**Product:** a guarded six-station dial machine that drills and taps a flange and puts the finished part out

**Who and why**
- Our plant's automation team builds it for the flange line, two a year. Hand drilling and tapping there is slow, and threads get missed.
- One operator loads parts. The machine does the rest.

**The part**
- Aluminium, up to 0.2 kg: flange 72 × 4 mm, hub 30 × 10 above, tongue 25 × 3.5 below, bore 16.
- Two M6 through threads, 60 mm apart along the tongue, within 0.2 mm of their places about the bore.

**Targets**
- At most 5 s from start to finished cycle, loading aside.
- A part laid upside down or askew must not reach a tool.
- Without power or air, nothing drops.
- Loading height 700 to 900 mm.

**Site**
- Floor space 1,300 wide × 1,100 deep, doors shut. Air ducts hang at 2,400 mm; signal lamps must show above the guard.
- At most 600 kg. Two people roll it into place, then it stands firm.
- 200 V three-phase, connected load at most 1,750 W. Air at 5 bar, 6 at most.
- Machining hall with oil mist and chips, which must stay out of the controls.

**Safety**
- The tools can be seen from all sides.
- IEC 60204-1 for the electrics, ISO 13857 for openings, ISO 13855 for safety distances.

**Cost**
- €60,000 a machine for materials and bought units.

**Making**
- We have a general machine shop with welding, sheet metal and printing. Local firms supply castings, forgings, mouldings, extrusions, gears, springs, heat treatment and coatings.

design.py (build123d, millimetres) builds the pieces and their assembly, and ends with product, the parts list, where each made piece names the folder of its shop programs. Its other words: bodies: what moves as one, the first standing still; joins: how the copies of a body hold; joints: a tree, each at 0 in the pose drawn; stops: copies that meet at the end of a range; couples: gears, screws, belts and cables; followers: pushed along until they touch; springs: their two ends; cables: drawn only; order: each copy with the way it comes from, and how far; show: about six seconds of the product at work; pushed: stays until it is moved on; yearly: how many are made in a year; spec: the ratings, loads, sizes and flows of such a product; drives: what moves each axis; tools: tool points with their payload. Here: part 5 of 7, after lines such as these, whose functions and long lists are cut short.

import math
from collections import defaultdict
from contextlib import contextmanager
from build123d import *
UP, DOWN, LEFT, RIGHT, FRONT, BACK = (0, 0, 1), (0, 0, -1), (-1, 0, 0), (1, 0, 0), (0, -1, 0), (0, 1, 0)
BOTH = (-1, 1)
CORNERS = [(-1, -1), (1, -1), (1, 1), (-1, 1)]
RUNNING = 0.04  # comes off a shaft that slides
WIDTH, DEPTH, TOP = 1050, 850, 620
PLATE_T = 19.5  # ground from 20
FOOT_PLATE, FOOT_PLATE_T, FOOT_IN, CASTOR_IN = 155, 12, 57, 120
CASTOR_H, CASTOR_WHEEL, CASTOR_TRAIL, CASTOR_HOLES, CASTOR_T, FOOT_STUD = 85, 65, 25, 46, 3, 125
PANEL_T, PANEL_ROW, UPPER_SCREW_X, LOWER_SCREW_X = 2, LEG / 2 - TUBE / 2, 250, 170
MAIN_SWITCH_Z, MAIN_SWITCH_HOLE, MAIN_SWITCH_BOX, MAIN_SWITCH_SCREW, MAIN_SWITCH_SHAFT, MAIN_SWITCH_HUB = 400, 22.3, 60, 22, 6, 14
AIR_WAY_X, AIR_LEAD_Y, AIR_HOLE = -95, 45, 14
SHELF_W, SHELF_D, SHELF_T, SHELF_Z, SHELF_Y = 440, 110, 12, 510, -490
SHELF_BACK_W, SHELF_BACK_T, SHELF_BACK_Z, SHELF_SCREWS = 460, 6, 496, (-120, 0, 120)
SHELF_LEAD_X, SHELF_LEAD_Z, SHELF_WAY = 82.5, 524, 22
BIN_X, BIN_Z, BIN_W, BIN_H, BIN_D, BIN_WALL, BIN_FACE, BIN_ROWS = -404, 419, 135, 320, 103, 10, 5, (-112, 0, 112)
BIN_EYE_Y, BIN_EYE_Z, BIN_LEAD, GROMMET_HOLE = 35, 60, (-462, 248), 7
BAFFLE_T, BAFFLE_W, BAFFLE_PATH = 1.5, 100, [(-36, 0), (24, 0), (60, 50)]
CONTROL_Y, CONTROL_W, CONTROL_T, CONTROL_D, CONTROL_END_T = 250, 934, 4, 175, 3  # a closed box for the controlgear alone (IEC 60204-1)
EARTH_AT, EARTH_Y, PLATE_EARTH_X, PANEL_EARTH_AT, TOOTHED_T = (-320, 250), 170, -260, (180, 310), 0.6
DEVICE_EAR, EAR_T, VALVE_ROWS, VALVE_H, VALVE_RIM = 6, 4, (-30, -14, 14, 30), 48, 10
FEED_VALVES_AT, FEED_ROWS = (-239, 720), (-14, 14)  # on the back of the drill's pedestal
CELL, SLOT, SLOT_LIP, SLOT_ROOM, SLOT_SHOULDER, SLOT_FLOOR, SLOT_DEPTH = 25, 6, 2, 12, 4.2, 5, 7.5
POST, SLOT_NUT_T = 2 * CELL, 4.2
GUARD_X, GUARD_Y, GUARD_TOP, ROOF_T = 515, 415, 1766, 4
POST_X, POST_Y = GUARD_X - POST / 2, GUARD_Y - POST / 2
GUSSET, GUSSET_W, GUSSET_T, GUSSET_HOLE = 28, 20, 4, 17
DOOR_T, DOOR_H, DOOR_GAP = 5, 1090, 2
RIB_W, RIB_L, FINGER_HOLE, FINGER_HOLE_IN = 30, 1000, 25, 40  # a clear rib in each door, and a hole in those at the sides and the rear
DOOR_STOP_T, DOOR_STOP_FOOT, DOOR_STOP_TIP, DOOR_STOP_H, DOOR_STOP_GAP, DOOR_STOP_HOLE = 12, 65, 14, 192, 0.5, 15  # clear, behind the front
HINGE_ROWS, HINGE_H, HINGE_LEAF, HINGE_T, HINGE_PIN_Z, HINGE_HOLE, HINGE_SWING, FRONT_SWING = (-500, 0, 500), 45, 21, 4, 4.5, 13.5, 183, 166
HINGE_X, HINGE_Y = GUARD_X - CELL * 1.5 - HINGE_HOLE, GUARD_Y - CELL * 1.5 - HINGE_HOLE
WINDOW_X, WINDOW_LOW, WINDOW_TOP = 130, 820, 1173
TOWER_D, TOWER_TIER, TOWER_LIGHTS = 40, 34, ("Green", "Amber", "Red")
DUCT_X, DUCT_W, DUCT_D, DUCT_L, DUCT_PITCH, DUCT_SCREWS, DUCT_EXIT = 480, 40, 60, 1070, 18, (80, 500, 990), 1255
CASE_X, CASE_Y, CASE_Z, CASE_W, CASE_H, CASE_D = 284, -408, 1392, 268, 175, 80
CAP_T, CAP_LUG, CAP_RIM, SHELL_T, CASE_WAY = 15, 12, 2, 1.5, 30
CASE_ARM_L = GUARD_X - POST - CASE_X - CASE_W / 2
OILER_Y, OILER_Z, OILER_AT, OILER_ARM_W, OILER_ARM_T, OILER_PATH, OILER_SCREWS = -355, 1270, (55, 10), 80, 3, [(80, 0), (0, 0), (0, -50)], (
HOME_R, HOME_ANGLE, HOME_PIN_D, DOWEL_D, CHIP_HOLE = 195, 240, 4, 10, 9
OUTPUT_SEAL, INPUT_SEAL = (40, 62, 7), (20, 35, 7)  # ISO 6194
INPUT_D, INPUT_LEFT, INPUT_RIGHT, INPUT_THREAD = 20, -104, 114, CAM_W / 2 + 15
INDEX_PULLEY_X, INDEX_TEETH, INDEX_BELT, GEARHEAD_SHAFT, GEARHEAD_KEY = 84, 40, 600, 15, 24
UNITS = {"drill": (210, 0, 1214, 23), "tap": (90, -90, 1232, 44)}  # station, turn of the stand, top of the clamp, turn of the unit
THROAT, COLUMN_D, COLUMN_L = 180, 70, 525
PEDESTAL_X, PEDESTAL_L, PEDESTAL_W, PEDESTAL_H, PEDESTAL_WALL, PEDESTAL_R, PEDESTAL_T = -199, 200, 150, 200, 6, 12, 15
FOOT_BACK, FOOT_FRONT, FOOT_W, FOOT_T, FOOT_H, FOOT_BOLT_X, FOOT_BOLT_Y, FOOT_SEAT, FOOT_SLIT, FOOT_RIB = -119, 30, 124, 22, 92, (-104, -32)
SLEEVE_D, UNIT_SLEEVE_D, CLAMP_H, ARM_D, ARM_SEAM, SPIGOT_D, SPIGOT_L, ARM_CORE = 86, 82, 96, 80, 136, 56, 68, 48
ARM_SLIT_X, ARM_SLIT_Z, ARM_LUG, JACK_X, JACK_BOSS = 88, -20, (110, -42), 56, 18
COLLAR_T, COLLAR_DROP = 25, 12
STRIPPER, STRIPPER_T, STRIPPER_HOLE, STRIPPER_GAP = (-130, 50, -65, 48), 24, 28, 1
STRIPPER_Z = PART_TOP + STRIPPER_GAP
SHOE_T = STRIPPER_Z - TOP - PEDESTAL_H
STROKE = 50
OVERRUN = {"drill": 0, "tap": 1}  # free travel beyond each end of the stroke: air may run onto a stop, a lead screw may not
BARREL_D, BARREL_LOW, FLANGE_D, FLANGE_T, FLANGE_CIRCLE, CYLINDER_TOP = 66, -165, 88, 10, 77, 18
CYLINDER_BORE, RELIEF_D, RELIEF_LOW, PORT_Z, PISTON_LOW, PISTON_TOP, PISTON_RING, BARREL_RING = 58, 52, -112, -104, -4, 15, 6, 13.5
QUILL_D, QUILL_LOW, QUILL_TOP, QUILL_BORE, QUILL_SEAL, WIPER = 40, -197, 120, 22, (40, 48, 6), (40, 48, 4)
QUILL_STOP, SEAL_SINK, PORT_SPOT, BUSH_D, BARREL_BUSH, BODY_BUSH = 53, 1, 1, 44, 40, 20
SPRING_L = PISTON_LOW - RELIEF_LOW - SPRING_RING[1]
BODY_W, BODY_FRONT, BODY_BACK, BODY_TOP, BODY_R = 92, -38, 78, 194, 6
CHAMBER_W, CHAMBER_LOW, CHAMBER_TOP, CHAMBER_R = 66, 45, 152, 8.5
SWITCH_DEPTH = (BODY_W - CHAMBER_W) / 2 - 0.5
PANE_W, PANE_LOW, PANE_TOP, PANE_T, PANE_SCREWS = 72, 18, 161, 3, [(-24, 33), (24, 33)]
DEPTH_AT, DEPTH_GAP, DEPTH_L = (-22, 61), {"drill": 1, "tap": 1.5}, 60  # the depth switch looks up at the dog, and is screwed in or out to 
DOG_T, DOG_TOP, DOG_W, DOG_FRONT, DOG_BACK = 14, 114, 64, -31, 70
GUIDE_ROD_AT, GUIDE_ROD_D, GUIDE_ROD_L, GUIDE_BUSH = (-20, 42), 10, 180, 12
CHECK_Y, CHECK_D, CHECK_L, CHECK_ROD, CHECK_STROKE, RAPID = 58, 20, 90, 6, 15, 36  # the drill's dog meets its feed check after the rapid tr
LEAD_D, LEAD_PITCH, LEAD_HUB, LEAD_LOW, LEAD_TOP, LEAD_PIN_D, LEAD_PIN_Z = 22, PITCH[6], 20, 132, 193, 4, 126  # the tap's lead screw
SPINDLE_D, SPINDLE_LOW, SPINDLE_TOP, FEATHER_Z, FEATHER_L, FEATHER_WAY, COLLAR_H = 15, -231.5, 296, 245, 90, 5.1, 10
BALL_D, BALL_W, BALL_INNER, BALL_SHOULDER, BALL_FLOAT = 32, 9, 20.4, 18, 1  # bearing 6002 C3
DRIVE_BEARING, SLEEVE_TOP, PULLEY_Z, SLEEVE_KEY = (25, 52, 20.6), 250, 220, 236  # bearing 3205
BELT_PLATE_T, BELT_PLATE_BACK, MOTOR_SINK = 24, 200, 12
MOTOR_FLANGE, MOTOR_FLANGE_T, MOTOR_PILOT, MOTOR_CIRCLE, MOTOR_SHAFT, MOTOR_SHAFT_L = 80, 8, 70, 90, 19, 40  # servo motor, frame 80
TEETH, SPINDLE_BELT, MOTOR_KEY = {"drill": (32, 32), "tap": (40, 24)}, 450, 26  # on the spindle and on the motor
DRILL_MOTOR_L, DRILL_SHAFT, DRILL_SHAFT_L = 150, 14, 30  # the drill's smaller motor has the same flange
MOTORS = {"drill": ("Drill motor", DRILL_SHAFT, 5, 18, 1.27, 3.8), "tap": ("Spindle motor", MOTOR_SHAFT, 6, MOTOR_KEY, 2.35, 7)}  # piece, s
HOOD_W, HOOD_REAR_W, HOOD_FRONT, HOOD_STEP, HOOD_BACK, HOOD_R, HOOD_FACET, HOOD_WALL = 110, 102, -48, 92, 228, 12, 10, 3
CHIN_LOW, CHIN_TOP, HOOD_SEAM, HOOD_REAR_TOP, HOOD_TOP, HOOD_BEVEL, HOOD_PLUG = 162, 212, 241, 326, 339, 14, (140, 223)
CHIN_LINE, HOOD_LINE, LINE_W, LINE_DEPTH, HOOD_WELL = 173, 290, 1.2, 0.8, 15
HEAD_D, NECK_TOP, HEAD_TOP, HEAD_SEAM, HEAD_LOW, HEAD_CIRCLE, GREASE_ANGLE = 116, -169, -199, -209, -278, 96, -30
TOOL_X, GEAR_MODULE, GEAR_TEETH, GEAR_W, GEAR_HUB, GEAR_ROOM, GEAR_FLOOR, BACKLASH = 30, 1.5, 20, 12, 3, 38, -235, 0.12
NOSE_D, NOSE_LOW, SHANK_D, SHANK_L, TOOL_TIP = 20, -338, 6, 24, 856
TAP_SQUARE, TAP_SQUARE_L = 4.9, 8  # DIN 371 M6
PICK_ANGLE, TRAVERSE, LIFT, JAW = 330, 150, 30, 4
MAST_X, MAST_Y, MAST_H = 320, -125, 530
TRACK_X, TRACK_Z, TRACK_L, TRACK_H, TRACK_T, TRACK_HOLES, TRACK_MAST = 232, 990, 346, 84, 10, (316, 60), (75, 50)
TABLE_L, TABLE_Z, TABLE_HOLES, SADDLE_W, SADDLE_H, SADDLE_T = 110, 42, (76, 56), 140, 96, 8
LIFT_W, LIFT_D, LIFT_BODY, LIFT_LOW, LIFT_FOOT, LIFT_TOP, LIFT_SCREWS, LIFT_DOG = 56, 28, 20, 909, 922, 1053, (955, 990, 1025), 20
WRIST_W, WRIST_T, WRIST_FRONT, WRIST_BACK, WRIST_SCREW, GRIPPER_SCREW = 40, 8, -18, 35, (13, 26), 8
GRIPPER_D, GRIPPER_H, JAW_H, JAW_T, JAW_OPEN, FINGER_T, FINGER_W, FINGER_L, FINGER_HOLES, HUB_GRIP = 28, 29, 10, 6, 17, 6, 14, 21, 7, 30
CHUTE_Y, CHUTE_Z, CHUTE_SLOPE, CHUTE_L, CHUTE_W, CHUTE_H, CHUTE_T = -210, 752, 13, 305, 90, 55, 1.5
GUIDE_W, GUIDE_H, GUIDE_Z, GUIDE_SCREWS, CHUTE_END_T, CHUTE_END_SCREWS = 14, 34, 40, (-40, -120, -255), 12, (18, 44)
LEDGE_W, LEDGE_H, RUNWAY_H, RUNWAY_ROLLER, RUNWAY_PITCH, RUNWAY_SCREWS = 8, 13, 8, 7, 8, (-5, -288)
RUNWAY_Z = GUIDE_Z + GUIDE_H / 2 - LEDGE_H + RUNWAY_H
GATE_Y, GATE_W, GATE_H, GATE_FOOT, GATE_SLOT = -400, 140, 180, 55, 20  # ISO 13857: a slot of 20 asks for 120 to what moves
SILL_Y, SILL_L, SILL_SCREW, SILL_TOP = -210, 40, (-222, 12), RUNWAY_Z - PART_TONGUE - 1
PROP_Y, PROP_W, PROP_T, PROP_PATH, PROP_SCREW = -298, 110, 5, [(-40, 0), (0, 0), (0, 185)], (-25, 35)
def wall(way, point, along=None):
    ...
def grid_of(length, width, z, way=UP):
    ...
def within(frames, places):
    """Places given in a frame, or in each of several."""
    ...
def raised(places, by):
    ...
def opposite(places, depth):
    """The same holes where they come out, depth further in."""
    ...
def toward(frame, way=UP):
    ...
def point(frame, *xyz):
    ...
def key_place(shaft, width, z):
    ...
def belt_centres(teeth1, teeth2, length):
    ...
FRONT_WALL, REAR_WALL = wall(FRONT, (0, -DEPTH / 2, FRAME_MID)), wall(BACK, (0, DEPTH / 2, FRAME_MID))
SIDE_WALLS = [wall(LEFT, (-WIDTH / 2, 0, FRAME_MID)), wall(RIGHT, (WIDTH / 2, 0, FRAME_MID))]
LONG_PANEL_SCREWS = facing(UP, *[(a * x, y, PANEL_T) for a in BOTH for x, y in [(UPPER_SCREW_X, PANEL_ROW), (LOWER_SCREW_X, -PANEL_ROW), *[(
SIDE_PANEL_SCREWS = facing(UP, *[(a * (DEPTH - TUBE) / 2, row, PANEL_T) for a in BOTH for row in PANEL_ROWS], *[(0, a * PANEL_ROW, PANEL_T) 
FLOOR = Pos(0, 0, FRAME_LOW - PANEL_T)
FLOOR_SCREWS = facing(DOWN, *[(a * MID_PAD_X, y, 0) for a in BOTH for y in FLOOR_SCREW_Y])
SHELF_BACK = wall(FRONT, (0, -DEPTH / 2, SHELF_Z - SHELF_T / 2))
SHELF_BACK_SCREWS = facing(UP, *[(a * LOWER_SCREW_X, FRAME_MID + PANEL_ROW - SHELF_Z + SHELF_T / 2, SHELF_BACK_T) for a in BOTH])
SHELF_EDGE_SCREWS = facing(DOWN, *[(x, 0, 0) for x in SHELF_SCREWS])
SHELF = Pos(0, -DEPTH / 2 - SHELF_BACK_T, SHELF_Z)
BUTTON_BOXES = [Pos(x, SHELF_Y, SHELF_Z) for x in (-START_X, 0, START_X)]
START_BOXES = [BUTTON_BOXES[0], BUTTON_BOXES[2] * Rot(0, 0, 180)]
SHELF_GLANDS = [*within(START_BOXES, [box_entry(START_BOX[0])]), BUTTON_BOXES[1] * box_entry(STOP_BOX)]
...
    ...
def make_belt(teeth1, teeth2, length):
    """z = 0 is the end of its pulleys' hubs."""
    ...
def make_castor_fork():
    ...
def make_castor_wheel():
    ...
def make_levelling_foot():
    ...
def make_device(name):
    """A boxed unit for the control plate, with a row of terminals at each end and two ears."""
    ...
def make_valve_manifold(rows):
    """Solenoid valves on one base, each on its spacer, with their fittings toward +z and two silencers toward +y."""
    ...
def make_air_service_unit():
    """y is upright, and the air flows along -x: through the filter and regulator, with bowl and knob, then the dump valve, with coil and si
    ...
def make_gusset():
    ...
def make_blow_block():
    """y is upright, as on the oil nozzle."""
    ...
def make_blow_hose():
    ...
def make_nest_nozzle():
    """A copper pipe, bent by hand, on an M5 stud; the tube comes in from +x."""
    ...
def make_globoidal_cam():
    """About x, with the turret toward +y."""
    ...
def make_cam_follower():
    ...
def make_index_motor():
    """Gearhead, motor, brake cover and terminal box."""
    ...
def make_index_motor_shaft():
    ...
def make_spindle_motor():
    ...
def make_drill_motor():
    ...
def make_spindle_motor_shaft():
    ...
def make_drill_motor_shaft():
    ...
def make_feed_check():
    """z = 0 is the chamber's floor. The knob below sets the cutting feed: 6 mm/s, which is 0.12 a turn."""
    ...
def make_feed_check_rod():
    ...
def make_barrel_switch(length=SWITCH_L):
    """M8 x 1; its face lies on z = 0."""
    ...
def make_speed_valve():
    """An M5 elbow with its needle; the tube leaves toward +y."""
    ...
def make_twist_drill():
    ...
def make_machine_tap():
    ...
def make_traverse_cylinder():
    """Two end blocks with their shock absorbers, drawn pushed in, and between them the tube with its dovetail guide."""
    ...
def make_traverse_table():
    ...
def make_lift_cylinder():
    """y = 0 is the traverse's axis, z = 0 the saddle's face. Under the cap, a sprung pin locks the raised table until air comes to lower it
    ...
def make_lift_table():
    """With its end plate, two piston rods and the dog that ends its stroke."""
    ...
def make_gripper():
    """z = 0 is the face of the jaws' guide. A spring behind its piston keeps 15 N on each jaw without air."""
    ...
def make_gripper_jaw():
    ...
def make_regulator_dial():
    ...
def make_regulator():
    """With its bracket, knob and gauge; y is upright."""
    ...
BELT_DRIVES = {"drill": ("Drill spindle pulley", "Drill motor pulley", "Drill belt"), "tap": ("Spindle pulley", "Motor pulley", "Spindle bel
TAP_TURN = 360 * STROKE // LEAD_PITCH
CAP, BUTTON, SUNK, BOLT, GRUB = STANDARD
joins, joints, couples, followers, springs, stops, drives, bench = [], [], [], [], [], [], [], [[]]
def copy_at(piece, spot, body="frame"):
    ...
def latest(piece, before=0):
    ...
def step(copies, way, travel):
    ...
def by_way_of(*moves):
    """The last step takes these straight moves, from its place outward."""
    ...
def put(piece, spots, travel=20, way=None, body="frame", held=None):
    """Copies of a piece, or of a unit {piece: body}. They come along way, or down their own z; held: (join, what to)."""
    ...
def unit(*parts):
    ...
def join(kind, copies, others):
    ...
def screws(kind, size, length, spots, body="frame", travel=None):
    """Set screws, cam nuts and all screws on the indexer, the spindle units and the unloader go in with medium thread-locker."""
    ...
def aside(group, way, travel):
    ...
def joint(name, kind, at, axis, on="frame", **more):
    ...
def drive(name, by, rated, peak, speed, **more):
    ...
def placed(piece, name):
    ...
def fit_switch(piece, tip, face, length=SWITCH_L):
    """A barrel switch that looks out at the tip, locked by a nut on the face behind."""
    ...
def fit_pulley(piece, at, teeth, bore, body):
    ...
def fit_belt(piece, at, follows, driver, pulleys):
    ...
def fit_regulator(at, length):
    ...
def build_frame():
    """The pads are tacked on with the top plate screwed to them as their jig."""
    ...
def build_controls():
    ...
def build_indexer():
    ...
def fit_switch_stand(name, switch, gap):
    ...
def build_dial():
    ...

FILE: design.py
def build_stand(name):
    stand, top = STANDS[name], UNITS[name][2]
    pedestal, foot = stand * Pos(PEDESTAL_X, 0, TOP), stand * Pos(-THROAT, 0, TOP + PEDESTAL_H)
    with aside(f"{name} pedestal", UP, 20):
        sole = put("Pedestal sole", pedestal)
        tube = put("Pedestal tube", pedestal * Pos(0, 0, PEDESTAL_T), held=("weld", sole))
        put("Pedestal top", pedestal * Pos(0, 0, PEDESTAL_H), held=("weld", tube))
    screws(CAP, 8, 25, within(pedestal, raised(SOLE_BOLTS, PEDESTAL_T)))
    if name == "drill":
        put("Feed manifold", stand * FEED_VALVES)
        screws(CAP, 4, 10, within(stand * FEED_VALVES, raised(VALVE_SCREWS, EAR_T)))
    put("Column foot", foot)
    screws(BOLT, 10, 35, within(foot, raised(FOOT_BOLTS, FOOT_SEAT)))
    column = put("Column", foot, FOOT_H + 5, held=("clamp", latest("Column foot")))
    screws(CAP, 8, 40, within(foot, raised(FOOT_PINCH, -2)))
    collar, clamp, holder = stand * Pos(-THROAT, 0, top - CLAMP_H - COLLAR_DROP), stand * Pos(-THROAT, 0, top - CLAMP_H / 2), stand * Pos(0, 0, top - CLAMP_H / 2)
    with aside(f"{name} collar", UP, 320):
        put("Column collar", collar)
        with aside(f"{name} jack screw", DOWN, 45):
            screws(BOLT, 6, 60, [collar * wall(DOWN, (JACK_X, 0, COLLAR_DROP - 60))])
            put("Nut M6", collar * wall(DOWN, (JACK_X, 0, -COLLAR_T)), 45, UP)
    screws(GRUB, 8, 8, [collar * wall(LEFT, (-SLEEVE_D / 2, 0, -COLLAR_T / 2))])
    arm = put("Column clamp", clamp, 240, held=("clamp", column))
    put("Unit clamp", holder, SPIGOT_L + 4, toward(stand, RIGHT), held=("clamp", arm))
    screws(CAP, 8, 40, within(clamp, raised(COLUMN_PINCH, -2)))
    return holder


def fit_ball_bearing(at, travel, inner, outer, shaft, seat=()):
    """Pressed on its shaft; without a seat, its outer ring floats."""
    put({"Ball bearing outer ring": outer, "Ball bearing inner ring": inner}, at, travel, held=("press", seat))
    join("press", latest("Ball bearing inner ring"), shaft)


def fit_gear(at, body):
    gear = put("Head gear", at, 30, body=body)
    put("End washer M5", at * Pos(0, 0, GEAR_HUB + GEAR_W), body=body)
    screws(CAP, 5, 10, at * Pos(0, 0, GEAR_HUB + GEAR_W + 2), body)
    return gear


def build_quill(name, frame, spin):
    """Barrel, quill and spindle. The drill's quill is an air piston; the tap's only guides, and its lead screw feeds it."""
    feed, spindle = f"{name} feed", f"{name} spindle"
    barrel = put("Barrel", frame)
    put("Rod seal", frame * Pos(0, 0, RELIEF_LOW - QUILL_SEAL[2]), CYLINDER_TOP - RELIEF_LOW + 10, held=("press", barrel))
    put("Barrel bush", frame * Pos(0, 0, BARREL_LOW + WIPER[2]), BARREL_BUSH + 10, DOWN, held=("press", barrel))
    put("Rod wiper", frame * wall(DOWN, (0, 0, BARREL_LOW + WIPER[2])), 10, held=("press", barrel))
    put("Barrel O-ring", frame * Pos(0, 0, BARREL_RING), 10)
    if name == "drill":
        seat = frame * Pos(0, 0, PISTON_LOW - SPRING_L)
        put("Spring ring", frame * Pos(0, 0, RELIEF_LOW), CYLINDER_TOP - RELIEF_LOW + 5)
        springs.append({"copy": put("Return spring", seat, CYLINDER_TOP - RELIEF_LOW + 5), "from": ["frame", list(point(seat))], "to": [feed, list(point(frame, 0, 0, PISTON_LOW))]})
    with aside(f"{name} quill", UP, CYLINDER_TOP - SPINDLE_LOW + 5):
        quill = put("Quill" if name == "drill" else "Tap quill", frame, body=feed)
        if name == "drill":
            put("Piston ring", frame * Pos(0, 0, PISTON_RING), 15, body=feed)
        with aside(f"{name} spindle", DOWN, SPINDLE_TOP - QUILL_LOW + 5):
            shaft = put("Spindle", spin, body=spindle)
            fit_ball_bearing(spin * wall(DOWN, (0, 0, QUILL_LOW + BALL_W)), QUILL_LOW - SPINDLE_LOW + 15, spindle, feed, shaft, quill)
        over = SPINDLE_TOP - QUILL_TOP + 15
        fit_ball_bearing(spin * Pos(0, 0, QUILL_TOP - BALL_W), over, spindle, feed, shaft)
        if name == "drill":
            put("Shaft collar", spin * Pos(0, 0, QUILL_TOP), over, body=spindle)
            screws(GRUB, 4, 5, within(spin * Pos(0, 0, QUILL_TOP), COLLAR_SCREW), spindle)
        else:
            lead = put("Lead screw", spin, over, body=spindle)
            put("Dowel 4x20", spin * LEAD_PIN * Pos(0, 0, -LEAD_HUB), LEAD_HUB + 2, body=spindle, held=("press", [shaft, lead]))
    return barrel, quill, shaft

def build_body(name, frame):
    feed, on_quill = f"{name} feed", frame * DOG_SHIFT[name]
    with aside(f"{name} body", UP, SPINDLE_TOP):
        body = put("Unit body", frame)
        put("Body bush", frame * Pos(0, 0, CHAMBER_LOW - BODY_BUSH), CHAMBER_LOW, DOWN, held=("press", body))
        put("Rod seal", frame * wall(DOWN, (0, 0, CYLINDER_TOP + SEAL_SINK + QUILL_SEAL[2])), 17, DOWN, held=("press", body))
        with aside(f"{name} dog", toward(frame, FRONT), DOG_BACK - BODY_FRONT + 5):
            dog = put("Feed dog", on_quill * Pos(0, 0, DOG_TOP), body=feed)
            put("Guide bush", on_quill * Pos(*GUIDE_ROD_AT, DOG_TOP - (DOG_T + GUIDE_BUSH) / 2), body=feed, held=("press", dog))
        put("Guide rod", frame * Pos(*GUIDE_ROD_AT, FLANGE_T), BODY_TOP, held=("press", body))
    screws(SUNK, 4, 20, within(frame, FLANGE_SCREWS))
    put("Cone screw", within(on_quill, DOG_SCREW), 14, body=feed)
    if name == "drill":
        check = frame * Pos(0, CHECK_Y, CHAMBER_LOW)
        put({"Feed check": "frame", "Feed check rod": "feed check"}, check, 60, DOWN)
        put("Feed check nut", frame * CHECK, CHECK_L)
        followers.append({"joint": "feed check", "between": [latest("Feed check rod"), dog], "toward": -1})
        joint("feed check", "slide", check, DOWN, range=[0, CHECK_STROKE])
    else:
        put("Blanking plug", frame * CHECK, 16)
        put("Lead nut", frame, SPINDLE_TOP - LEAD_LOW + 5)
        screws(SUNK, 4, 16, within(frame, LEAD_SCREWS))
    put("Unit window", within(frame, PANES))
    screws(BUTTON, 4, 8, within(frame, raised(PANE_HOLES, PANE_T)))
    screws(BUTTON, 5, 6, [frame * BODY_PLUG])
    screws(BUTTON, 8, 6, [frame * BODY_CAP])
    return body


def build_belt_drive(name, frame, belt, spin):
    sleeve, motor, plate = f"{name} sleeve", f"{name} motor", frame * Pos(0, 0, BODY_TOP)
    (driven, driving), (driven_name, driving_name, belt_name) = within(belt, pulley_places(*TEETH[name], SPINDLE_BELT)), BELT_DRIVES[name]
    with aside(f"{name} belt plate", UP, SPINDLE_TOP - CHIN_LOW + 5):
        put("Belt plate", plate)
        bearing = plate * Pos(0, 0, BELT_PLATE_T - DRIVE_BEARING[2])
        put({"Drive bearing outer ring": "frame", "Drive bearing inner ring": sleeve}, bearing, 25, held=("press", latest("Belt plate")))
        put("End washer M4", within(plate, KEEPER_SCREWS), 5)
        screws(CAP, 4, 10, within(plate, raised(KEEPER_SCREWS, 2)))
        tube = put("Drive sleeve", spin, 60, DOWN, sleeve, ("press", latest("Drive bearing inner ring")))
        put("Support washer", plate * Pos(0, 0, BELT_PLATE_T), 35, body=sleeve)
        put("Key 5x20", driven * key_place(DRIVE_BEARING[0], 5, SLEEVE_KEY - PULLEY_Z), 6, body=sleeve, held=("press", tube))
        pulley = fit_pulley(driven_name, driven, TEETH[name][0], DRIVE_BEARING[0], sleeve)
        skirt = put("Belt skirt", frame, HOOD_SEAM - BODY_TOP + 5, DOWN)
        put("Hole plug", frame * HOOD_PLUG_PLACE, 8, held=("press", skirt))
        screws(CAP, 4, 12, within(plate, raised(SKIRT_SCREWS, HOOD_WALL)))
    screws(CAP, 6, 30, within(plate, raised(BODY_SCREWS, BELT_PLATE_T - 7)))
    put("Standoff", within(plate, raised(STANDOFFS, BELT_PLATE_T)), 10)
    flange, rotor = plate * Pos(0, belt_centres(*TEETH[name], SPINDLE_BELT), MOTOR_SINK), driving * Pos(0, 0, BODY_TOP + MOTOR_SINK - PULLEY_Z)
    with aside(f"{name} motor", DOWN, 90):
        piece, shaft, key, middle, *_ = MOTORS[name]
        servo = [copy_at(piece, flange), copy_at(f"{piece} shaft", rotor, motor)]
        step(servo, UP, 20)
        put(f"Key {key}x20", rotor * key_place(shaft, key, middle), key + 1, body=motor, held=("press", servo[1]))
        fit_pulley(driving_name, driving, TEETH[name][1], shaft, motor)
    screws(CAP, 6, 30, within(flange, opposite(MOTOR_SCREWS, MOTOR_FLANGE_T)))
    put("End washer M6", within(flange, raised(MOTOR_SCREWS, BELT_PLATE_T - MOTOR_SINK)), 30)
    put("Nut M6", within(flange, raised(MOTOR_SCREWS, BELT_PLATE_T - MOTOR_SINK + 2)), 30)
    fit_belt(belt_name, belt, motor, sleeve, [latest(driving_name), pulley])
    put("Belt lid", frame, HOOD_TOP - HOOD_SEAM)
    screws(CAP, 5, 12, within(frame, raised(STANDOFFS, HOOD_TOP - HOOD_WELL)))
    return servo, rotor, tube


def build_head(name, head, spin, shaft):
    feed, spindle = f"{name} feed", f"{name} spindle"
    tool, grip = ("Twist drill", SHANK_D) if name == "drill" else ("Machine tap", TAP_SQUARE)
    put("Head cap", head, 70, DOWN, feed)
    put("Cone screw", within(head, NECK_SCREWS), 16, body=feed)
    put("Pinion spacer", spin, 40, DOWN, spindle)
    put("Key 5x12", spin * key_place(SPINDLE_D, 5, GEAR_Z + 2), 6, body=spindle, held=("press", shaft))
    pinion = fit_gear(spin * wall(DOWN, (0, 0, PINION_TOP)), spindle)
    in_mesh = 180 / GEAR_TEETH - (head.inverse() * spin).orientation.Z
    noses = {f"{name} tool {k + 1}": head * Pos(a * TOOL_X, 0, 0) * Rot(0, 0, in_mesh) for k, a in enumerate(BOTH)}
    with aside(f"{name} head", DOWN, 31):
        shell = put("Head body", head, body=feed)
        screws(BUTTON, 8, 8, [head * GREASE_PLUG], feed)
        for body, nose in noses.items():
            with aside(body, DOWN, 60):
                axle = put("Tool spindle", nose, body=body)
                fit_ball_bearing(nose * Pos(0, 0, HEAD_LOW), 60, body, feed, axle, shell)
                put("Bearing spacer", nose, 55, body=body)
            fit_ball_bearing(nose * Pos(0, 0, GEAR_FLOOR - BALL_W), 40, body, feed, axle, shell)
            put("Key 5x12", nose * key_place(SPINDLE_D, 5, GEAR_Z - 2), 5, body=body, held=("press", axle))
            couples.append({"follows": body, "drive": spindle, "ratio": -1, "between": [fit_gear(nose * Pos(0, 0, GEAR_FLOOR), body), pinion]})
            put(tool, nose * Pos(0, 0, NOSE_LOW + SHANK_L), SHANK_L + 1, DOWN, body)
            screws(GRUB, 5, 6, within(nose, raised(NOSE_SCREW, (grip - NOSE_D) / 2 + 6)), body)
    for hole in within(head, raised(HEAD_SCREWS, -HEAD_LOW - 16)):
        screws(CAP, 5, 60, hole, feed, 80)
    return noses


def fit_stripper(name):
    stand = STANDS[name]
    face = stand * Pos(0, 0, STRIPPER_Z + STRIPPER_T)
    put("Stripper shoe", stand * Pos(0, 0, STRIPPER_Z - SHOE_T))
    with aside(f"{name} stripper", toward(stand, FRONT), 130):
        put(f"{name.capitalize()} stripper", face)
        put("Stripper bracket", stand * STRIP_ARM)
        screws(CAP, 5, 16, within(stand * STRIP_ARM, STRIPPER_SCREWS))
    screws(CAP, 6, 12, within(stand * STRIP_ARM, STRIP_ARM_SCREWS))
    put("End washer M8", within(face, SHOE_BOLTS), 5)
    screws(CAP, 8, 50, within(face, raised(SHOE_BOLTS, 2)))


def build_unit(name):
    holder = build_stand(name)
    frame, (spindle_teeth, motor_teeth) = UNIT_FRAMES[name], TEETH[name]
    feed, spindle, sleeve, motor = [f"{name} {part}" for part in ("feed", "spindle", "sleeve", "motor")]
    belt, fitting = frame * Pos(0, 0, PULLEY_Z) * Rot(0, 0, 90), "Speed valve" if name == "drill" else "Breather"
    spin = belt * pulley_places(*TEETH[name], SPINDLE_BELT)[0] * Pos(0, 0, -PULLEY_Z) * Rot(0, 0, 180)
    with aside(f"{name} unit", UP, -SPINDLE_LOW + 5):
        barrel, quill, shaft = build_quill(name, frame, spin)
        body = build_body(name, frame)
        feather = put("Feather key", spin * key_place(SPINDLE_D, 5, FEATHER_Z), 6, body=spindle, held=("press", shaft))
        servo, rotor, tube = build_belt_drive(name, frame, belt, spin)
        fit_switch("Proximity switch", frame * HOME_SWITCH * Pos(0, 0, -SWITCH_DEPTH), frame * HOME_SWITCH)
        fit_switch("Depth switch", frame * DEPTH_SWITCH[name], frame * DEPTH_PORT, DEPTH_L)
        put(fitting, frame * SPEED_VALVES[0], 6)
    join("clamp", barrel, latest("Unit clamp"))
    screws(CAP, 8, 40, within(holder, raised(UNIT_PINCH, -2)))
    put(fitting, frame * SPEED_VALVES[1], 6)
    noses = build_head(name, frame * Rot(0, 0, HEAD_TURNS[name]), spin, shaft)
    fit_stripper(name)

    top, bottom = -OVERRUN[name], STROKE + OVERRUN[name]
    joint(feed, "slide", frame, DOWN, range=[top, bottom])
    joint(spindle, "hinge", frame, UP, feed, **({"range": [0, TAP_TURN]} if name == "tap" else {}))
    joint(sleeve, "hinge", frame, UP)
    joint(motor, "hinge", rotor, UP)
    for tool, nose in noses.items():
        joint(tool, "hinge", nose, UP, feed)
    couples.append({"follows": sleeve, "drive": spindle, "ratio": 1, "between": [tube, feather]})  # a sliding key, by which the sleeve turns the spindle
    stops.extend([{"joint": feed, "at": top, "between": [quill, body]}, {"joint": feed, "at": bottom, "between": [quill, barrel]}])
    if name == "drill":
        drive(feed, [barrel, quill], 690, 830, 100)  # at 5 and 6 bar; the speed is that of the rapid travel
    else:
        couples.append({"follows": feed, "drive": spindle, "ratio": LEAD_PITCH / 360, "between": [latest("Lead nut"), latest("Lead screw")], "left": True})
    ratio = spindle_teeth / motor_teeth
    rated, peak = MOTORS[name][-2:]
    drive(spindle, servo, round(rated * ratio, 2), round(peak * ratio, 2), 18000 / ratio, brake=True)


def fit_gussets(gussets):
    for gusset in gussets:
        put("Gusset", gusset, 5)
        screws(CAP, 5, 10, within(gusset, raised(GUSSET_SOLE + GUSSET_BACK, GUSSET_T)), travel=GUSSET + 8)


def build_unloader():
    put("Unloader mast", Pos(MAST_X, MAST_Y, TOP))
    put("Slot nut M5", within(MAST_GUSSETS, GUSSET_BACK) + within(TRACK, TRACK_MAST_SCREWS), MAST_H, UP)
    put("Slot nut M4", within(MAST_VALVES, [hole * Rot(0, 0, 90) for hole in VALVE_SCREWS]) + within(REGULATOR, REGULATOR_SCREWS), 70, UP)
    fit_gussets(MAST_GUSSETS)
    put("Valve manifold", MAST_VALVES)
    screws(CAP, 4, 10, within(MAST_VALVES, raised(VALVE_SCREWS, EAR_T)))
    fit_regulator(REGULATOR, 10)
    put("Traverse plate", TRACK)
    screws(SUNK, 5, 16, within(TRACK, raised(TRACK_MAST_SCREWS, TRACK_T)))
    track = TRACK * Pos(0, 0, TRACK_T)
    traverse = [copy_at("Traverse cylinder", track), copy_at("Traverse table", TABLE, "traverse")]
    step(traverse, FRONT, 20)
    screws(CAP, 5, 30, within(track, grid_of(*TRACK_HOLES, 22)))
    put("Speed valve", within(track, TRAVERSE_PORTS), 6)
    put("Saddle plate", SADDLE, body="traverse")
    screws(SUNK, 5, 16, within(TABLE, grid_of(*TABLE_HOLES, SADDLE_T)), "traverse")
    lift = [put({"Lift cylinder": "traverse", "Lift table": "lift"}, LIFTER), "Lift table-1"]
    screws(CAP, 5, 16, within(LIFTER, raised(SADDLE_LIFT_SCREWS, LIFT_BODY - 10)), "traverse")
    put("Speed valve", within(LIFTER, LIFT_PORTS), 6, body="traverse")
    jaws = dict(zip(("left jaw", "right jaw"), JAWS))
    with aside("hand", DOWN, 10):
        hand = [copy_at("Gripper", WRIST * Pos(0, 0, -WRIST_T - GRIPPER_H), "lift"), *[copy_at("Gripper jaw", at, jaw) for jaw, at in jaws.items()]]
        step(hand, UP, 20)
        put("Wrist plate", WRIST, body="lift")
        screws(SUNK, 4, 16, within(WRIST, GRIPPER_SCREWS), "lift")
        for jaw, at in jaws.items():
            put("Finger", at, 10, toward(at, RIGHT), jaw)
            screws(CAP, 3, 10, within(at, raised(FINGER_SCREWS, FINGER_T)), jaw)
    screws(CAP, 4, 16, within(WRIST, raised(WRIST_SCREWS, WRIST_T)), "lift")
    joint("traverse", "slide", TABLE, LEFT, range=[0, TRAVERSE])
    joint("lift", "slide", LIFTER, DOWN, "traverse", range=[0, LIFT])
    drive("traverse", traverse, 157, 190, 300)
    drive("lift", lift, 100, 120, 200)
    for (jaw, at), copy in zip(jaws.items(), hand[1:]):
        joint(jaw, "slide", at, toward(at, LEFT), "lift", range=[0, JAW])
        drive(jaw, [hand[0], copy], 35, 42, 40)

    put("Chute stand", PROP)
    screws(CAP, 5, 12, within(PROP, raised(PROP_SCREWS, PROP_T)))
    put("Gusset", GATE_GUSSETS, 5)
    screws(CAP, 5, 10, within(GATE_GUSSETS, raised(GUSSET_SOLE, GUSSET_T)), travel=GUSSET + 8)
    put("Chute gate", GATE)
    screws(CAP, 5, 12, within(GATE_GUSSETS, raised(GUSSET_BACK, GUSSET_T)), travel=GUSSET + 8)
    put("Thin nut M5", opposite(within(GATE_GUSSETS, GUSSET_BACK), DOOR_T), 6)
    with aside("chute", toward(CHUTE, FRONT), CHUTE_Y - GATE_Y + 35):
        put("Chute trough", CHUTE)
        put("Chute sill", CHUTE * Pos(0, SILL_Y), 60)
        put("Chute guide", [CHUTE * Pos(a * (CHUTE_W / 2 - CHUTE_T - GUIDE_W / 2), 0, GUIDE_Z) * Rot(0, 90 + 90 * a, 0) for a in BOTH], way=toward(CHUTE))
        strips = [CHUTE * Pos(a * (CHUTE_W / 2 - CHUTE_T - GUIDE_W + LEDGE_W / 2), 0, RUNWAY_Z - RUNWAY_H) for a in BOTH]
        put("Roller strip", strips)
        screws(CAP, 3, 10, within(strips, raised(RUNWAY_HOLES, 2)))
        put("Chute end", CHUTE * Pos(0, CHUTE_END_T / 2 - CHUTE_L, 0), 60)
        screws(BUTTON, 4, 12, within(CHUTE, CHUTE_END_HOLES + SILL_HOLES + GUIDE_HOLES[-1][2:] + GUIDE_HOLES[1]))
    screws(BUTTON, 4, 16, within(CHUTE, raised(GUIDE_HOLES[-1][:2], PROP_T)))


def build_operator_panel():
    put("Operator arm", CASE_ARM)
    screws(CAP, 5, 30, within(CASE_ARM, raised(CASE_ARM_POST_SCREWS, 24 - CASE_ARM_L)), travel=60)
    put("Operator right cap", CASE_CAPS[1])
    screws(CAP, 5, 25, within(CASE_ARM, raised(CASE_ARM_CASE_SCREWS, CAP_T)))
    with aside("operator panel", FRONT, CASE_D + 5):
        put("Operator shell", SHELL)
        put(f"Grommet {CASE_WAY}", CASE_LEAD, 6)
        put(unit("Touch panel", "Touch screen"), SCREEN, 35, held=("glue", "Touch screen-1"))
        screws(CAP, 4, 6, within(SCREEN, raised(SCREEN_SCREWS, SHELL_T)))
        put(unit("Panel stop body", "Panel stop head"), PANEL_STOP, 40)
        put(unit("Key switch", "Switch key"), KEY_SWITCH, 40)
        for knob, colour in zip(KNOBS, ("Green", "Green", "Orange", "Orange", "Red", "Black")):
            put(unit("Button body", f"{colour} button lens"), knob, 40)
        put("Ring nut", opposite([PANEL_STOP, KEY_SWITCH, *KNOBS], SHELL_T), 36)
        put("Operator left cap", CASE_CAPS[0], way=LEFT)
    screws(BUTTON, 4, 8, within(CASE_CAPS, raised(CAP_EDGE_SCREWS, SHELL_T)))
    put("Operator back", CASE_BACK, 5, BACK)
    screws(BUTTON, 4, 8, within(CASE_CAPS, raised(CAP_BACK_SCREWS, SHELL_T)))


def build_guard():
    top_gussets, roof = LONG_GUSSETS + SHORT_GUSSETS, Pos(0, 0, GUARD_TOP)
    put("Guard post", [Pos(a * POST_X, b * POST_Y, TOP) for a, b in CORNERS])
    doors = [door for door, *_ in DOORS.values()]
    on_posts = {
        "Slot nut M5": within(FOOT_GUSSETS + top_gussets, GUSSET_BACK) + within(CASE_ARM, raised(CASE_ARM_POST_SCREWS, -CASE_ARM_L)) + within(OILER_ARM, OILER_ARM_SCREWS),
        "Slot nut M4": within(CURTAINS, CURTAIN_SCREWS) + within(TOWER, TOWER_SCREWS) + within(DUCT, DUCT_HOLES),
        "Double slot nut": within(within(doors, HINGES), [Pos(-HINGE_HOLE, 0, 0) * Rot(0, 0, 90)]),
    }
    step([copy_at(piece, spot) for piece, spots in on_posts.items() for spot in spots], UP, GUARD_TOP - TOP)
    for b, across, side in zip(BOTH, (FRONT_DOORS, ("left rear door", "right rear door")), ("left side door", "right side door")):
        with aside(f"long guard rail {b + 2}", UP, CELL + 5):
            put("Long guard rail", wall(RIGHT, (POST - GUARD_X, b * POST_Y, GUARD_TOP - CELL / 2), along=BACK))
            nuts = [copy_at("Slot nut M5", spot) for spot in within(LONG_GUSSETS, GUSSET_SOLE) + within(roof, raised(ROOF_HOLES, -ROOF_T)) if spot.position.Y * b > 0]
            step(nuts + [copy_at("Slot nut M4", spot) for spot in CLIPS * (b > 0) + within([TOP_CATCHES[name] for name in across], CATCH_SCREWS)], RIGHT, 2 * GUARD_X)
        with aside(f"short guard rail {b + 2}", UP, CELL + 5):
            put("Short guard rail", wall(BACK, (b * POST_X, POST - GUARD_Y, GUARD_TOP - CELL / 2), along=RIGHT))
            put("Slot nut M5", [spot for spot in within(SHORT_GUSSETS, GUSSET_SOLE) if spot.position.X * b > 0], 2 * GUARD_Y, BACK)
            put("Slot nut M4", within(TOP_CATCHES[side], CATCH_SCREWS), 2 * GUARD_Y, BACK)
    fit_gussets(FOOT_GUSSETS + top_gussets)
    put("Cable clip", CLIPS)
    screws(CAP, 4, 10, raised(CLIPS, EAR_T))
    put("Roof", roof)
    screws(BUTTON, 5, 10, within(roof, ROOF_HOLES))
    put("Light curtain", CURTAINS)
    screws(CAP, 4, 10, within(CURTAINS, raised(CURTAIN_SCREWS, EAR_T)))
    for k, a in enumerate(BOTH):
        put("Tie mount", TIE_MOUNTS[a], held=("glue", f"Guard post-{k + 1}"))
    put(unit("Tower pole", *[f"{colour} tower light" for colour in TOWER_LIGHTS]), TOWER, way=LEFT)
    screws(CAP, 4, 10, within(TOWER, raised(TOWER_SCREWS, EAR_T)))
    duct = put("Duct", DUCT, way=BACK)
    screws(BUTTON, 4, 8, within(DUCT, raised(DUCT_HOLES, 2)), travel=DUCT_D + 10)
    put("Duct lid", DUCT, 10, BACK, held=("clamp", duct))
    put("Oiler bracket", OILER_ARM, way=RIGHT)
    screws(CAP, 5, 10, within(OILER_ARM, raised(OILER_ARM_SCREWS, OILER_ARM_T)))
    put(unit("Oiler body", "Oiler glass"), OILER, 70)
    put("Lock nut", opposite([OILER], OILER_ARM_T), 65)
    for k, (stand, hose) in enumerate(zip(STANDS.values(), ("Oil nozzle hose", "Tap nozzle hose"))):
        put(unit("Oil nozzle base", "Oil nozzle handle", hose), stand * OIL_NOZZLE, 4, held=("magnet", f"Pedestal tube-{k + 1}"))
        by_way_of((0, 0, STRIPPER_T + 4), 200 * Vector(toward(stand, FRONT)))  # the jets go down into the stripper's window
    build_operator_panel()
    put("Gusset", DOOR_STOP_GUSSETS, 5)
    screws(CAP, 5, 10, within(DOOR_STOP_GUSSETS, raised(GUSSET_SOLE, GUSSET_T)), travel=GUSSET + 8)
    put("Door stop", DOOR_STOP, DOOR_STOP_FOOT, FRONT)
    left, right = within(DOOR_STOP_GUSSETS, raised(GUSSET_BACK, GUSSET_T))
    screws(CAP, 5, 30, [right], travel=45)
    put("Nut M5", left, GUSSET)

    for name, (door, pane, catch_x, _) in DOORS.items():
        catches = [CATCHES[name], TOP_CATCHES[name]]
        catch = put("Door catch", catches, 10)[0]
        screws(CAP, 4, 10, within(catches, raised(CATCH_SCREWS, EAR_T)))
        hinges = within(door, HINGES)
        with aside(name, toward(door), 130):
            sheet = put(pane, door, body=name)
            rib_x = HINGE_X - WINDOW_X - DOOR_T if name in FRONT_DOORS else catch_x
            put("Door rib", door * wall(RIGHT, (rib_x, 0, -DOOR_T - RIB_W / 2), along=UP), 5, toward(door, DOWN), name, ("glue", sheet))
            strike = put("Strike plate", catches, 5, toward(door, DOWN), name)[0]
            screws(BUTTON, 4, 10, within(catches, raised(STRIKE_SCREWS, DOOR_T)), name)
            put({"Hinge post leaf": "frame", "Hinge door leaf": name}, hinges)
            put("Double slot nut", within(hinges, [Pos(HINGE_HOLE, 0, SLOT_LIP - DOOR_T) * Rot(0, 0, 90)]), 5, toward(door, DOWN), name)
            screws(SUNK, 4, 16, within(hinges, DOOR_LEAF_SCREWS), name)
        screws(SUNK, 4, 10, within(hinges, POST_LEAF_SCREWS))
        joint(name, "hinge", door * HINGE_PIN, toward(door, FRONT), range=[0, FRONT_SWING if name in FRONT_DOORS else HINGE_SWING], holds_by="hand")  # swings free, but its magnets hold it once shut
        stops.append({"joint": name, "at": 0, "between": [strike, catch]})

def build_panels():
    with aside("shelf", FRONT, 20):
        put("Shelf back", SHELF_BACK)
        put(f"Grommet {SHELF_WAY}", SHELF_LEAD, SHELF_BACK_T + 4)
        put("Shelf", SHELF, way=FRONT)
        put("Notch cover", SHELF_BACK, way=BACK)
        screws(CAP, 5, 20, within(SHELF_BACK, raised(SHELF_EDGE_SCREWS, PANEL_T)))
    screws(BUTTON, 5, 12, within(SHELF_BACK, SHELF_BACK_SCREWS))
    put(unit("Start box", "Start guard", "Start button"), START_BOXES)
    put(unit("Stop box", "Stop lid", "Stop head"), BUTTON_BOXES[1])
    screws(CAP, 4, 20, within(BUTTON_BOXES, raised(BUTTON_BOX_SCREWS, SHELF_T)))
    put("Cable gland", SHELF_GLANDS, 9)
    with aside("front panel", FRONT, 140):
        put("Front panel", FRONT_WALL)
        put(f"Grommet {GROMMET_HOLE}", GROMMET, 6)
        put(unit("Gauge case", "Gauge dial"), GAUGE, 30)
        put("Gauge nut", opposite([GAUGE], PANEL_T), 30)
        with aside("reject box", FRONT, 20):
            back = put("Bin back", BIN)
            sides = [put(f"Bin {side} side", BIN * wall(LEFT, (a * (BIN_W - BIN_WALL) / 2, 0, 0), along=UP), way=FRONT, held=("glue", back)) for side, a in (("left", -1), ("right", 1))]
            for end, b in (("lid", 1), ("floor", -1)):
                put(f"Bin {end}", BIN * wall((0, b, 0), (0, b * BIN_H / 2, BIN_D / 2), along=RIGHT), held=("glue", [back, *sides]))
            put("Fibre sensor", BIN_EYE, 12)
        put("Bin baffle", BIN * BIN_BACK_SCREWS[-1] * Rot(0, 0, -90), BIN_D)
        screws(BUTTON, 5, 16, within(BIN, BIN_BACK_SCREWS[:-1] + raised(BIN_BACK_SCREWS[-1:], BAFFLE_T)))
        put("Nut M5", opposite(within(BIN, BIN_BACK_SCREWS), BIN_FACE + PANEL_T), 12)
        front = BIN * Pos(0, 0, BIN_D - BIN_FACE)
        put("Bin front", front)
        screws(BUTTON, 4, 16, within(front, BIN_FRONT_SCREWS))
    with aside("rear panel", BACK, 20):
        lid = put("Rear panel", REAR_WALL)
        put("Control gasket", REAR_WALL, way=FRONT, held=("glue", lid))
    put("Side panel", SIDE_WALLS[0])
    with aside("inlet panel", RIGHT, MAIN_SWITCH_BOX + 10):
        put("Inlet panel", SIDE_WALLS[1])
        put("Cable gland", MAINS_INLET, 10)
        put("Lock nut", opposite([MAINS_INLET], PANEL_T), 20)
        put({"Handle plate": "frame", "Main switch handle": "switch handle"}, MAIN_HANDLE)
        put("Handle nut", opposite([MAIN_HANDLE], PANEL_T), 20)
        put(f"Grommet {AIR_HOLE}", AIR_WAYS, 6)
        with aside("air service", RIGHT, 20):
            put("Air service unit", AIR_UNIT)
            put("Air inlet", AIR_UNIT * AIR_PORT, 20)
        screws(CAP, 5, 16, within(AIR_UNIT, raised(AIR_SCREWS, EAR_T)))
        put("Nut M5", opposite(within(AIR_UNIT, AIR_SCREWS), PANEL_T), 12)
        screws(BUTTON, 4, 10, opposite([PANEL_EARTH], PANEL_T))
        for piece, height in (("Toothed washer M4", 0), ("Earth lug", TOOTHED_T), ("Nut M4", TOOTHED_T + 1)):
            put(piece, raised([PANEL_EARTH], height), 10)
    joint("main switch", "hinge", MAIN_SWITCH, RIGHT, range=[0, 90], holds_by=["Main switch-1", "Main switch shaft-1"])  # from on to off, each on the switch's own detent
    joint("switch handle", "hinge", MAIN_HANDLE, RIGHT)
    couples.append({"follows": "switch handle", "drive": "main switch", "ratio": 1, "between": ["Main switch handle-1", "Main switch shaft-1"]})
    put("Floor panel", FLOOR, CASTOR_H + FOOT_PLATE_T, DOWN)
    holes = [within(side, LONG_PANEL_SCREWS) for side in (FRONT_WALL, REAR_WALL)] + [within(side, SIDE_PANEL_SCREWS) for side in SIDE_WALLS] + [within(FLOOR, FLOOR_SCREWS)]
    bonds = [row[0] for row in holes]  # one washer on each panel bites through the paint, and earths it to the frame
    put("Toothed washer", bonds, 5)
    screws(BUTTON, 5, 10, raised(bonds, TOOTHED_T) + [hole for row in holes for hole in row[1:]])


build_frame()
build_controls()
rollers = build_indexer()
build_dial()
for unit_name in ("drill", "tap"):
    build_unit(unit_name)
fit_switch_stand("Seat switch stand", "Seat sensor", 8)
by_way_of((0, 0, 26), (-20, 0, 0), (0, -150, 0))
build_unloader()
build_guard()
build_panels()

if __name__ == "__main__":
    assembly = Compound(children=[
        *placed(make_leg(), "Leg"),  # Leg
        *placed(make_long_rail(), "Long rail"),  # Long rail
        *placed(make_side_rail(), "Side rail"),  # Side rail
        *placed(make_cross_rail(), "Cross rail"),  # Cross rail
        *placed(make_foot_plate(), "Foot plate"),  # Foot plate
        *placed(make_corner_pad(), "Corner pad"),  # Corner pad
        *placed(make_middle_pad(), "Middle pad"),  # Middle pad
        *placed(make_castor_fork(), "Castor fork"),  # Castor fork
        *placed(make_castor_wheel(), "Castor wheel"),  # Castor wheel
        *placed(make_cap_screw(6, 12), "Cap screw M6x12"),  # Cap screw M6x12
        *placed(make_levelling_foot(), "Levelling foot"),  # Levelling foot
        *placed(make_nut(12), "Nut M12"),  # Nut M12
        *placed(make_control_plate(), "Control plate"),  # Control plate
        *placed(make_control_end(), "Control end"),  # Control end
        *placed(make_control_inlet_end(), "Control inlet end"),  # Control inlet end
        *placed(make_cap_screw(5, 10), "Cap screw M5x10"),  # Cap screw M5x10
        *placed(make_sealing_grommet(CONTROL_T, 210), "Cable entry 210"),  # Cable entry 210
        *placed(make_sealing_grommet(CONTROL_T, 80), "Cable entry 80"),  # Cable entry 80
        *placed(make_sealing_grommet(CONTROL_T, 50), "Cable entry 50"),  # Cable entry 50
        *placed(make_device("Breaker"), "Breaker"),  # Breaker
        *placed(make_cap_screw(4, 8), "Cap screw M4x8"),  # Cap screw M4x8
        *placed(make_device("Contactor"), "Contactor"),  # Contactor
        *placed(make_device("Drill amplifier"), "Drill amplifier"),  # Drill amplifier
        *placed(make_device("Servo amplifier"), "Servo amplifier"),  # Servo amplifier
        *placed(make_device("Inverter"), "Inverter"),  # Inverter
        *placed(make_device("Power supply"), "Power supply"),  # Power supply
        *placed(make_device("Safety controller"), "Safety controller"),  # Safety controller
        *placed(make_device("Controller"), "Controller"),  # Controller
        *placed(make_device("Terminal rail"), "Terminal rail"),  # Terminal rail
        *placed(make_air_service_unit(), "Air service unit"),  # Air service unit
        *placed(make_valve_manifold(VALVE_ROWS), "Valve manifold"),  # Valve manifold
        *placed(make_valve_manifold(FEED_ROWS), "Feed manifold"),  # Feed manifold
        *placed(make_regulator(), "Air regulator"),  # Air regulator
        *placed(make_regulator_dial(), "Regulator dial"),  # Regulator dial
        *placed(make_toothed_washer(4), "Toothed washer M4"),  # Toothed washer M4
        *placed(make_earth_lug(), "Earth lug"),  # Earth lug
        *placed(make_cap_screw(4, 6), "Cap screw M4x6"),  # Cap screw M4x6
        *placed(make_top_plate(), "Top plate"),  # Top plate
        *placed(make_countersunk_screw(8, 30), "Countersunk screw M8x30"),  # Countersunk screw M8x30
        *placed(make_sealing_grommet(PLATE_T), "Grommet 36"),  # Grommet 36
        *placed(make_indexer_housing(), "Indexer housing"),  # Indexer housing
        *placed(make_lip_seal(*OUTPUT_SEAL), "Output seal"),  # Output seal
        *placed(make_output_bearing_outer(), "Output bearing outer ring"),  # Output bearing outer ring
        *placed(make_output_bearing_inner(), "Output bearing inner ring"),  # Output bearing inner ring
        *placed(make_cap_screw(5, 16), "Cap screw M5x16"),  # Cap screw M5x16
        *placed(make_output_shaft(), "Output shaft"),  # Output shaft
        *placed(make_cap_screw(5, 35), "Cap screw M5x35"),  # Cap screw M5x35
        *placed(make_key(5, 20), "Key 5x20"),  # Key 5x20
        *placed(make_turret(), "Turret"),  # Turret
        *placed(make_cam_follower(), "Cam follower"),  # Cam follower
        *placed(make_globoidal_cam(), "Globoidal cam"),  # Globoidal cam
        *placed(make_end_washer(6), "End washer M6"),  # End washer M6
        *placed(make_input_shaft(), "Input shaft"),  # Input shaft
        *placed(make_key(8, 25), "Key 8x25"),  # Key 8x25
        *placed(make_cam_nut(), "Cam nut"),  # Cam nut
        *placed(make_abutment_ring(), "Abutment ring"),  # Abutment ring
        *placed(make_taper_bearing_cup(), "Taper bearing cup"),  # Taper bearing cup
        *placed(make_taper_bearing_cone(), "Taper bearing cone"),  # Taper bearing cone
        *placed(make_bearing_cover(), "Bearing cover"),  # Bearing cover
        *placed(make_cover_shim(), "Cover shim"),  # Cover shim
        *placed(make_o_ring(54, 2), "Cover O-ring"),  # Cover O-ring
        *placed(make_lip_seal(*INPUT_SEAL), "Input seal"),  # Input seal
        *placed(make_sump_plate(), "Sump plate"),  # Sump plate
        *placed(make_countersunk_screw(5, 16), "Countersunk screw M5x16"),  # Countersunk screw M5x16
        *placed(make_screw_plug(), "Oil plug"),  # Oil plug
        *placed(make_sight_glass(), "Sight glass"),  # Sight glass
        *placed(make_countersunk_screw(8, 45), "Countersunk screw M8x45"),  # Countersunk screw M8x45
        *placed(make_locating_block(), "Locating block"),  # Locating block
        *placed(make_set_screw(6, 20), "Set screw M6x20"),  # Set screw M6x20
        *placed(make_belt_curb(), "Belt curb"),  # Belt curb
        *placed(make_motor_hanger(), "Motor hanger"),  # Motor hanger
        *placed(make_cap_screw(6, 16), "Cap screw M6x16"),  # Cap screw M6x16
        *placed(make_index_motor(), "Index motor"),  # Index motor
        *placed(make_index_motor_shaft(), "Index motor shaft"),  # Index motor shaft
        *placed(make_key(6, 20), "Key 6x20"),  # Key 6x20
        *placed(make_pulley(INDEX_TEETH, GEARHEAD_SHAFT, 5), "Gearhead pulley"),  # Gearhead pulley
        *placed(make_set_screw(5, 10), "Set screw M5x10"),  # Set screw M5x10
        *placed(make_pulley(INDEX_TEETH, INPUT_D, 6), "Input pulley"),  # Input pulley
        *placed(make_belt(INDEX_TEETH, INDEX_TEETH, INDEX_BELT), "Index belt"),  # Index belt
        *placed(make_belt_guard(), "Belt guard"),  # Belt guard
        *placed(make_cap_screw(5, 12), "Cap screw M5x12"),  # Cap screw M5x12
        *placed(make_dwell_flag(), "Dwell flag"),  # Dwell flag
        *placed(make_dwell_switch_stand(), "Dwell switch stand"),  # Dwell switch stand
        *placed(make_barrel_switch(), "Proximity switch"),  # Proximity switch
        *placed(make_switch_nut(), "Switch nut"),  # Switch nut
        *placed(make_cap_screw(5, 25), "Cap screw M5x25"),  # Cap screw M5x25
        *placed(make_home_switch_stand(), "Home switch stand"),  # Home switch stand
        *placed(make_part_switch_stand(), "Part switch stand"),  # Part switch stand
        *placed(make_barrel_switch(), "Part sensor"),  # Part sensor
        *placed(make_seat_switch_stand(), "Seat switch stand"),  # Seat switch stand
        *placed(make_barrel_switch(), "Seat sensor"),  # Seat sensor
        *placed(make_barrel_switch(DEPTH_L), "Depth switch"),  # Depth switch
        *placed(make_chip_pan(), "Chip pan"),  # Chip pan
        *placed(make_ring_post(), "Ring post"),  # Ring post
        *placed(make_support_ring(), "Support ring"),  # Support ring
        *placed(make_backup_block(), "Backup block"),  # Backup block
        *placed(make_cap_screw(5, 20), "Cap screw M5x20"),  # Cap screw M5x20
        *placed(make_cap_screw(8, 160), "Cap screw M8x160"),  # Cap screw M8x160
        *placed(make_dowel(DOWEL_D, 30), "Dowel 10x30"),  # Dowel 10x30
        *placed(make_dial(), "Dial"),  # Dial
        *placed(make_dowel(HOME_PIN_D, 30), "Home pin"),  # Home pin
        *placed(make_fixture(), "Fixture"),  # Fixture
        *placed(make_countersunk_screw(5, 20), "Countersunk screw M5x20"),  # Countersunk screw M5x20
        *placed(make_dial_cap(), "Dial cap"),  # Dial cap
        *placed(make_countersunk_screw(6, 25), "Countersunk screw M6x25"),  # Countersunk screw M6x25
        *placed(make_blow_post(), "Blow post"),  # Blow post
        *placed(make_countersunk_screw(8, 35), "Countersunk screw M8x35"),  # Countersunk screw M8x35
        *placed(make_blow_block(), "Blow nozzle block"),  # Blow nozzle block
        *placed(make_blow_hose(), "Blow nozzle hose"),  # Blow nozzle hose
        *placed(make_nest_nozzle(), "Nest nozzle"),  # Nest nozzle
        *placed(make_pedestal_sole(), "Pedestal sole"),  # Pedestal sole
        *placed(make_pedestal_tube(), "Pedestal tube"),  # Pedestal tube
        *placed(make_pedestal_top(), "Pedestal top"),  # Pedestal top
        *placed(make_cap_screw(8, 25), "Cap screw M8x25"),  # Cap screw M8x25
        *placed(make_column_foot(), "Column foot"),  # Column foot
        *placed(make_hexagon_bolt(10, 35), "Hexagon bolt M10x35"),  # Hexagon bolt M10x35
        *placed(make_column(), "Column"),  # Column
        *placed(make_cap_screw(8, 40), "Cap screw M8x40"),  # Cap screw M8x40
        *placed(make_column_collar(), "Column collar"),  # Column collar
        *placed(make_hexagon_bolt(6, 60), "Hexagon bolt M6x60"),  # Hexagon bolt M6x60
        *placed(make_nut(6), "Nut M6"),  # Nut M6
        *placed(make_set_screw(8, 8), "Set screw M8x8"),  # Set screw M8x8
        *placed(make_column_clamp(), "Column clamp"),  # Column clamp
        *placed(make_unit_clamp(), "Unit clamp"),  # Unit clamp
        *placed(make_barrel(), "Barrel"),  # Barrel
        *placed(make_lip_seal(*QUILL_SEAL), "Rod seal"),  # Rod seal
        *placed(make_bush(QUILL_D, BUSH_D, BARREL_BUSH), "Barrel bush"),  # Barrel bush
        *placed(make_lip_seal(*WIPER), "Rod wiper"),  # Rod wiper
        *placed(make_o_ring(62, 2), "Barrel O-ring"),  # Barrel O-ring
        *placed(make_spring_ring(), "Spring ring"),  # Spring ring
        *placed(make_return_spring(), "Return spring"),  # Return spring
        *placed(make_quill(), "Quill"),  # Quill
        *placed(make_tap_quill(), "Tap quill"),  # Tap quill
        *placed(make_o_ring(52, 3), "Piston ring"),  # Piston ring
        *placed(make_ball_bearing_outer(), "Ball bearing outer ring"),  # Ball bearing outer ring
        *placed(make_ball_bearing_inner(), "Ball bearing inner ring"),  # Ball bearing inner ring
        *placed(make_spindle(), "Spindle"),  # Spindle
        *placed(make_shaft_collar(), "Shaft collar"),  # Shaft collar
        *placed(make_set_screw(4, 5), "Set screw M4x5"),  # Set screw M4x5
        *placed(make_lead_screw(), "Lead screw"),  # Lead screw
        *placed(make_dowel(LEAD_PIN_D, LEAD_HUB), "Dowel 4x20"),  # Dowel 4x20
        *placed(make_unit_body(), "Unit body"),  # Unit body
        *placed(make_bush(QUILL_D, BUSH_D, BODY_BUSH), "Body bush"),  # Body bush
        *placed(make_feed_dog(), "Feed dog"),  # Feed dog
        *placed(make_bush(GUIDE_ROD_D + RUNNING, GUIDE_BUSH, GUIDE_BUSH), "Guide bush"),  # Guide bush
        *placed(make_guide_rod(), "Guide rod"),  # Guide rod
        *placed(make_cone_screw(), "Cone screw"),  # Cone screw
        *placed(make_feed_check(), "Feed check"),  # Feed check
        *placed(make_feed_check_rod(), "Feed check rod"),  # Feed check rod
        *placed(make_check_nut(), "Feed check nut"),  # Feed check nut
        *placed(make_blanking_plug(), "Blanking plug"),  # Blanking plug
        *placed(make_lead_nut(), "Lead nut"),  # Lead nut
        *placed(make_countersunk_screw(4, 20), "Countersunk screw M4x20"),  # Countersunk screw M4x20
        *placed(make_key(5, FEATHER_L), "Feather key"),  # Feather key
        *placed(make_belt_plate(), "Belt plate"),  # Belt plate
        *placed(make_drive_bearing_outer(), "Drive bearing outer ring"),  # Drive bearing outer ring
        *placed(make_drive_bearing_inner(), "Drive bearing inner ring"),  # Drive bearing inner ring
        *placed(make_end_washer(4), "End washer M4"),  # End washer M4
        *placed(make_cap_screw(4, 10), "Cap screw M4x10"),  # Cap screw M4x10
        *placed(make_drive_sleeve(), "Drive sleeve"),  # Drive sleeve
        *placed(make_support_washer(), "Support washer"),  # Support washer
        *placed(make_pulley(TEETH["tap"][0], DRIVE_BEARING[0], 5), "Spindle pulley"),  # Spindle pulley
        *placed(make_set_screw(5, 8), "Set screw M5x8"),  # Set screw M5x8
        *placed(make_belt_skirt(), "Belt skirt"),  # Belt skirt
        *placed(make_hole_plug(), "Hole plug"),  # Hole plug
        *placed(make_cap_screw(4, 12), "Cap screw M4x12"),  # Cap screw M4x12
        *placed(make_cap_screw(6, 30), "Cap screw M6x30"),  # Cap screw M6x30
        *placed(make_standoff(), "Standoff"),  # Standoff
        *placed(make_spindle_motor(), "Spindle motor"),  # Spindle motor
        *placed(make_spindle_motor_shaft(), "Spindle motor shaft"),  # Spindle motor shaft
        *placed(make_drill_motor(), "Drill motor"),  # Drill motor
        *placed(make_drill_motor_shaft(), "Drill motor shaft"),  # Drill motor shaft
        *placed(make_pulley(TEETH["tap"][1], MOTOR_SHAFT, 6), "Motor pulley"),  # Motor pulley
        *placed(make_set_screw(5, 6), "Set screw M5x6"),  # Set screw M5x6
        *placed(make_end_washer(5), "End washer M5"),  # End washer M5
        *placed(make_belt(*TEETH["tap"], SPINDLE_BELT), "Spindle belt"),  # Spindle belt
        *placed(make_pulley(TEETH["drill"][0], DRIVE_BEARING[0], 5), "Drill spindle pulley"),  # Drill spindle pulley
        *placed(make_pulley(TEETH["drill"][1], DRILL_SHAFT, 5), "Drill motor pulley"),  # Drill motor pulley
        *placed(make_belt(*TEETH["drill"], SPINDLE_BELT), "Drill belt"),  # Drill belt
        *placed(make_belt_lid(), "Belt lid"),  # Belt lid
        *placed(make_unit_window(), "Unit window"),  # Unit window
        *placed(make_button_screw(4, 8), "Button screw M4x8"),  # Button screw M4x8
        *placed(make_speed_valve(), "Speed valve"),  # Speed valve
        *placed(make_breather(), "Breather"),  # Breather
        *placed(make_head_cap(), "Head cap"),  # Head cap
        *placed(make_pinion_spacer(), "Pinion spacer"),  # Pinion spacer
        *placed(make_key(5, 12), "Key 5x12"),  # Key 5x12
        *placed(make_head_gear(), "Head gear"),  # Head gear
        *placed(make_head_body(), "Head body"),  # Head body
        *placed(make_button_screw(8, 8), "Button screw M8x8"),  # Button screw M8x8
        *placed(make_button_screw(8, 6), "Button screw M8x6"),  # Button screw M8x6
        *placed(make_bearing_spacer(), "Bearing spacer"),  # Bearing spacer
        *placed(make_tool_spindle(), "Tool spindle"),  # Tool spindle
        *placed(make_twist_drill(), "Twist drill"),  # Twist drill
        *placed(make_cap_screw(5, 60), "Cap screw M5x60"),  # Cap screw M5x60
        *placed(make_drill_stripper(), "Drill stripper"),  # Drill stripper
        *placed(make_stripper_bracket(), "Stripper bracket"),  # Stripper bracket
        *placed(make_stripper_shoe(), "Stripper shoe"),  # Stripper shoe
        *placed(make_end_washer(8), "End washer M8"),  # End washer M8
        *placed(make_cap_screw(8, 50), "Cap screw M8x50"),  # Cap screw M8x50
        *placed(make_machine_tap(), "Machine tap"),  # Machine tap
        *placed(make_tap_stripper(), "Tap stripper"),  # Tap stripper
        *placed(make_unloader_mast(), "Unloader mast"),  # Unloader mast
        *placed(make_slot_nut(5), "Slot nut M5"),  # Slot nut M5
        *placed(make_slot_nut(4), "Slot nut M4"),  # Slot nut M4
        *placed(make_gusset(), "Gusset"),  # Gusset
        *placed(make_traverse_plate(), "Traverse plate"),  # Traverse plate
        *placed(make_traverse_cylinder(), "Traverse cylinder"),  # Traverse cylinder
        *placed(make_traverse_table(), "Traverse table"),  # Traverse table
        *placed(make_cap_screw(5, 30), "Cap screw M5x30"),  # Cap screw M5x30
        *placed(make_saddle_plate(), "Saddle plate"),  # Saddle plate
        *placed(make_lift_cylinder(), "Lift cylinder"),  # Lift cylinder
        *placed(make_lift_table(), "Lift table"),  # Lift table
        *placed(make_gripper(), "Gripper"),  # Gripper
        *placed(make_gripper_jaw(), "Gripper jaw"),  # Gripper jaw
        *placed(make_wrist_plate(), "Wrist plate"),  # Wrist plate
        *placed(make_countersunk_screw(4, 16), "Countersunk screw M4x16"),  # Countersunk screw M4x16
        *placed(make_finger(), "Finger"),  # Finger
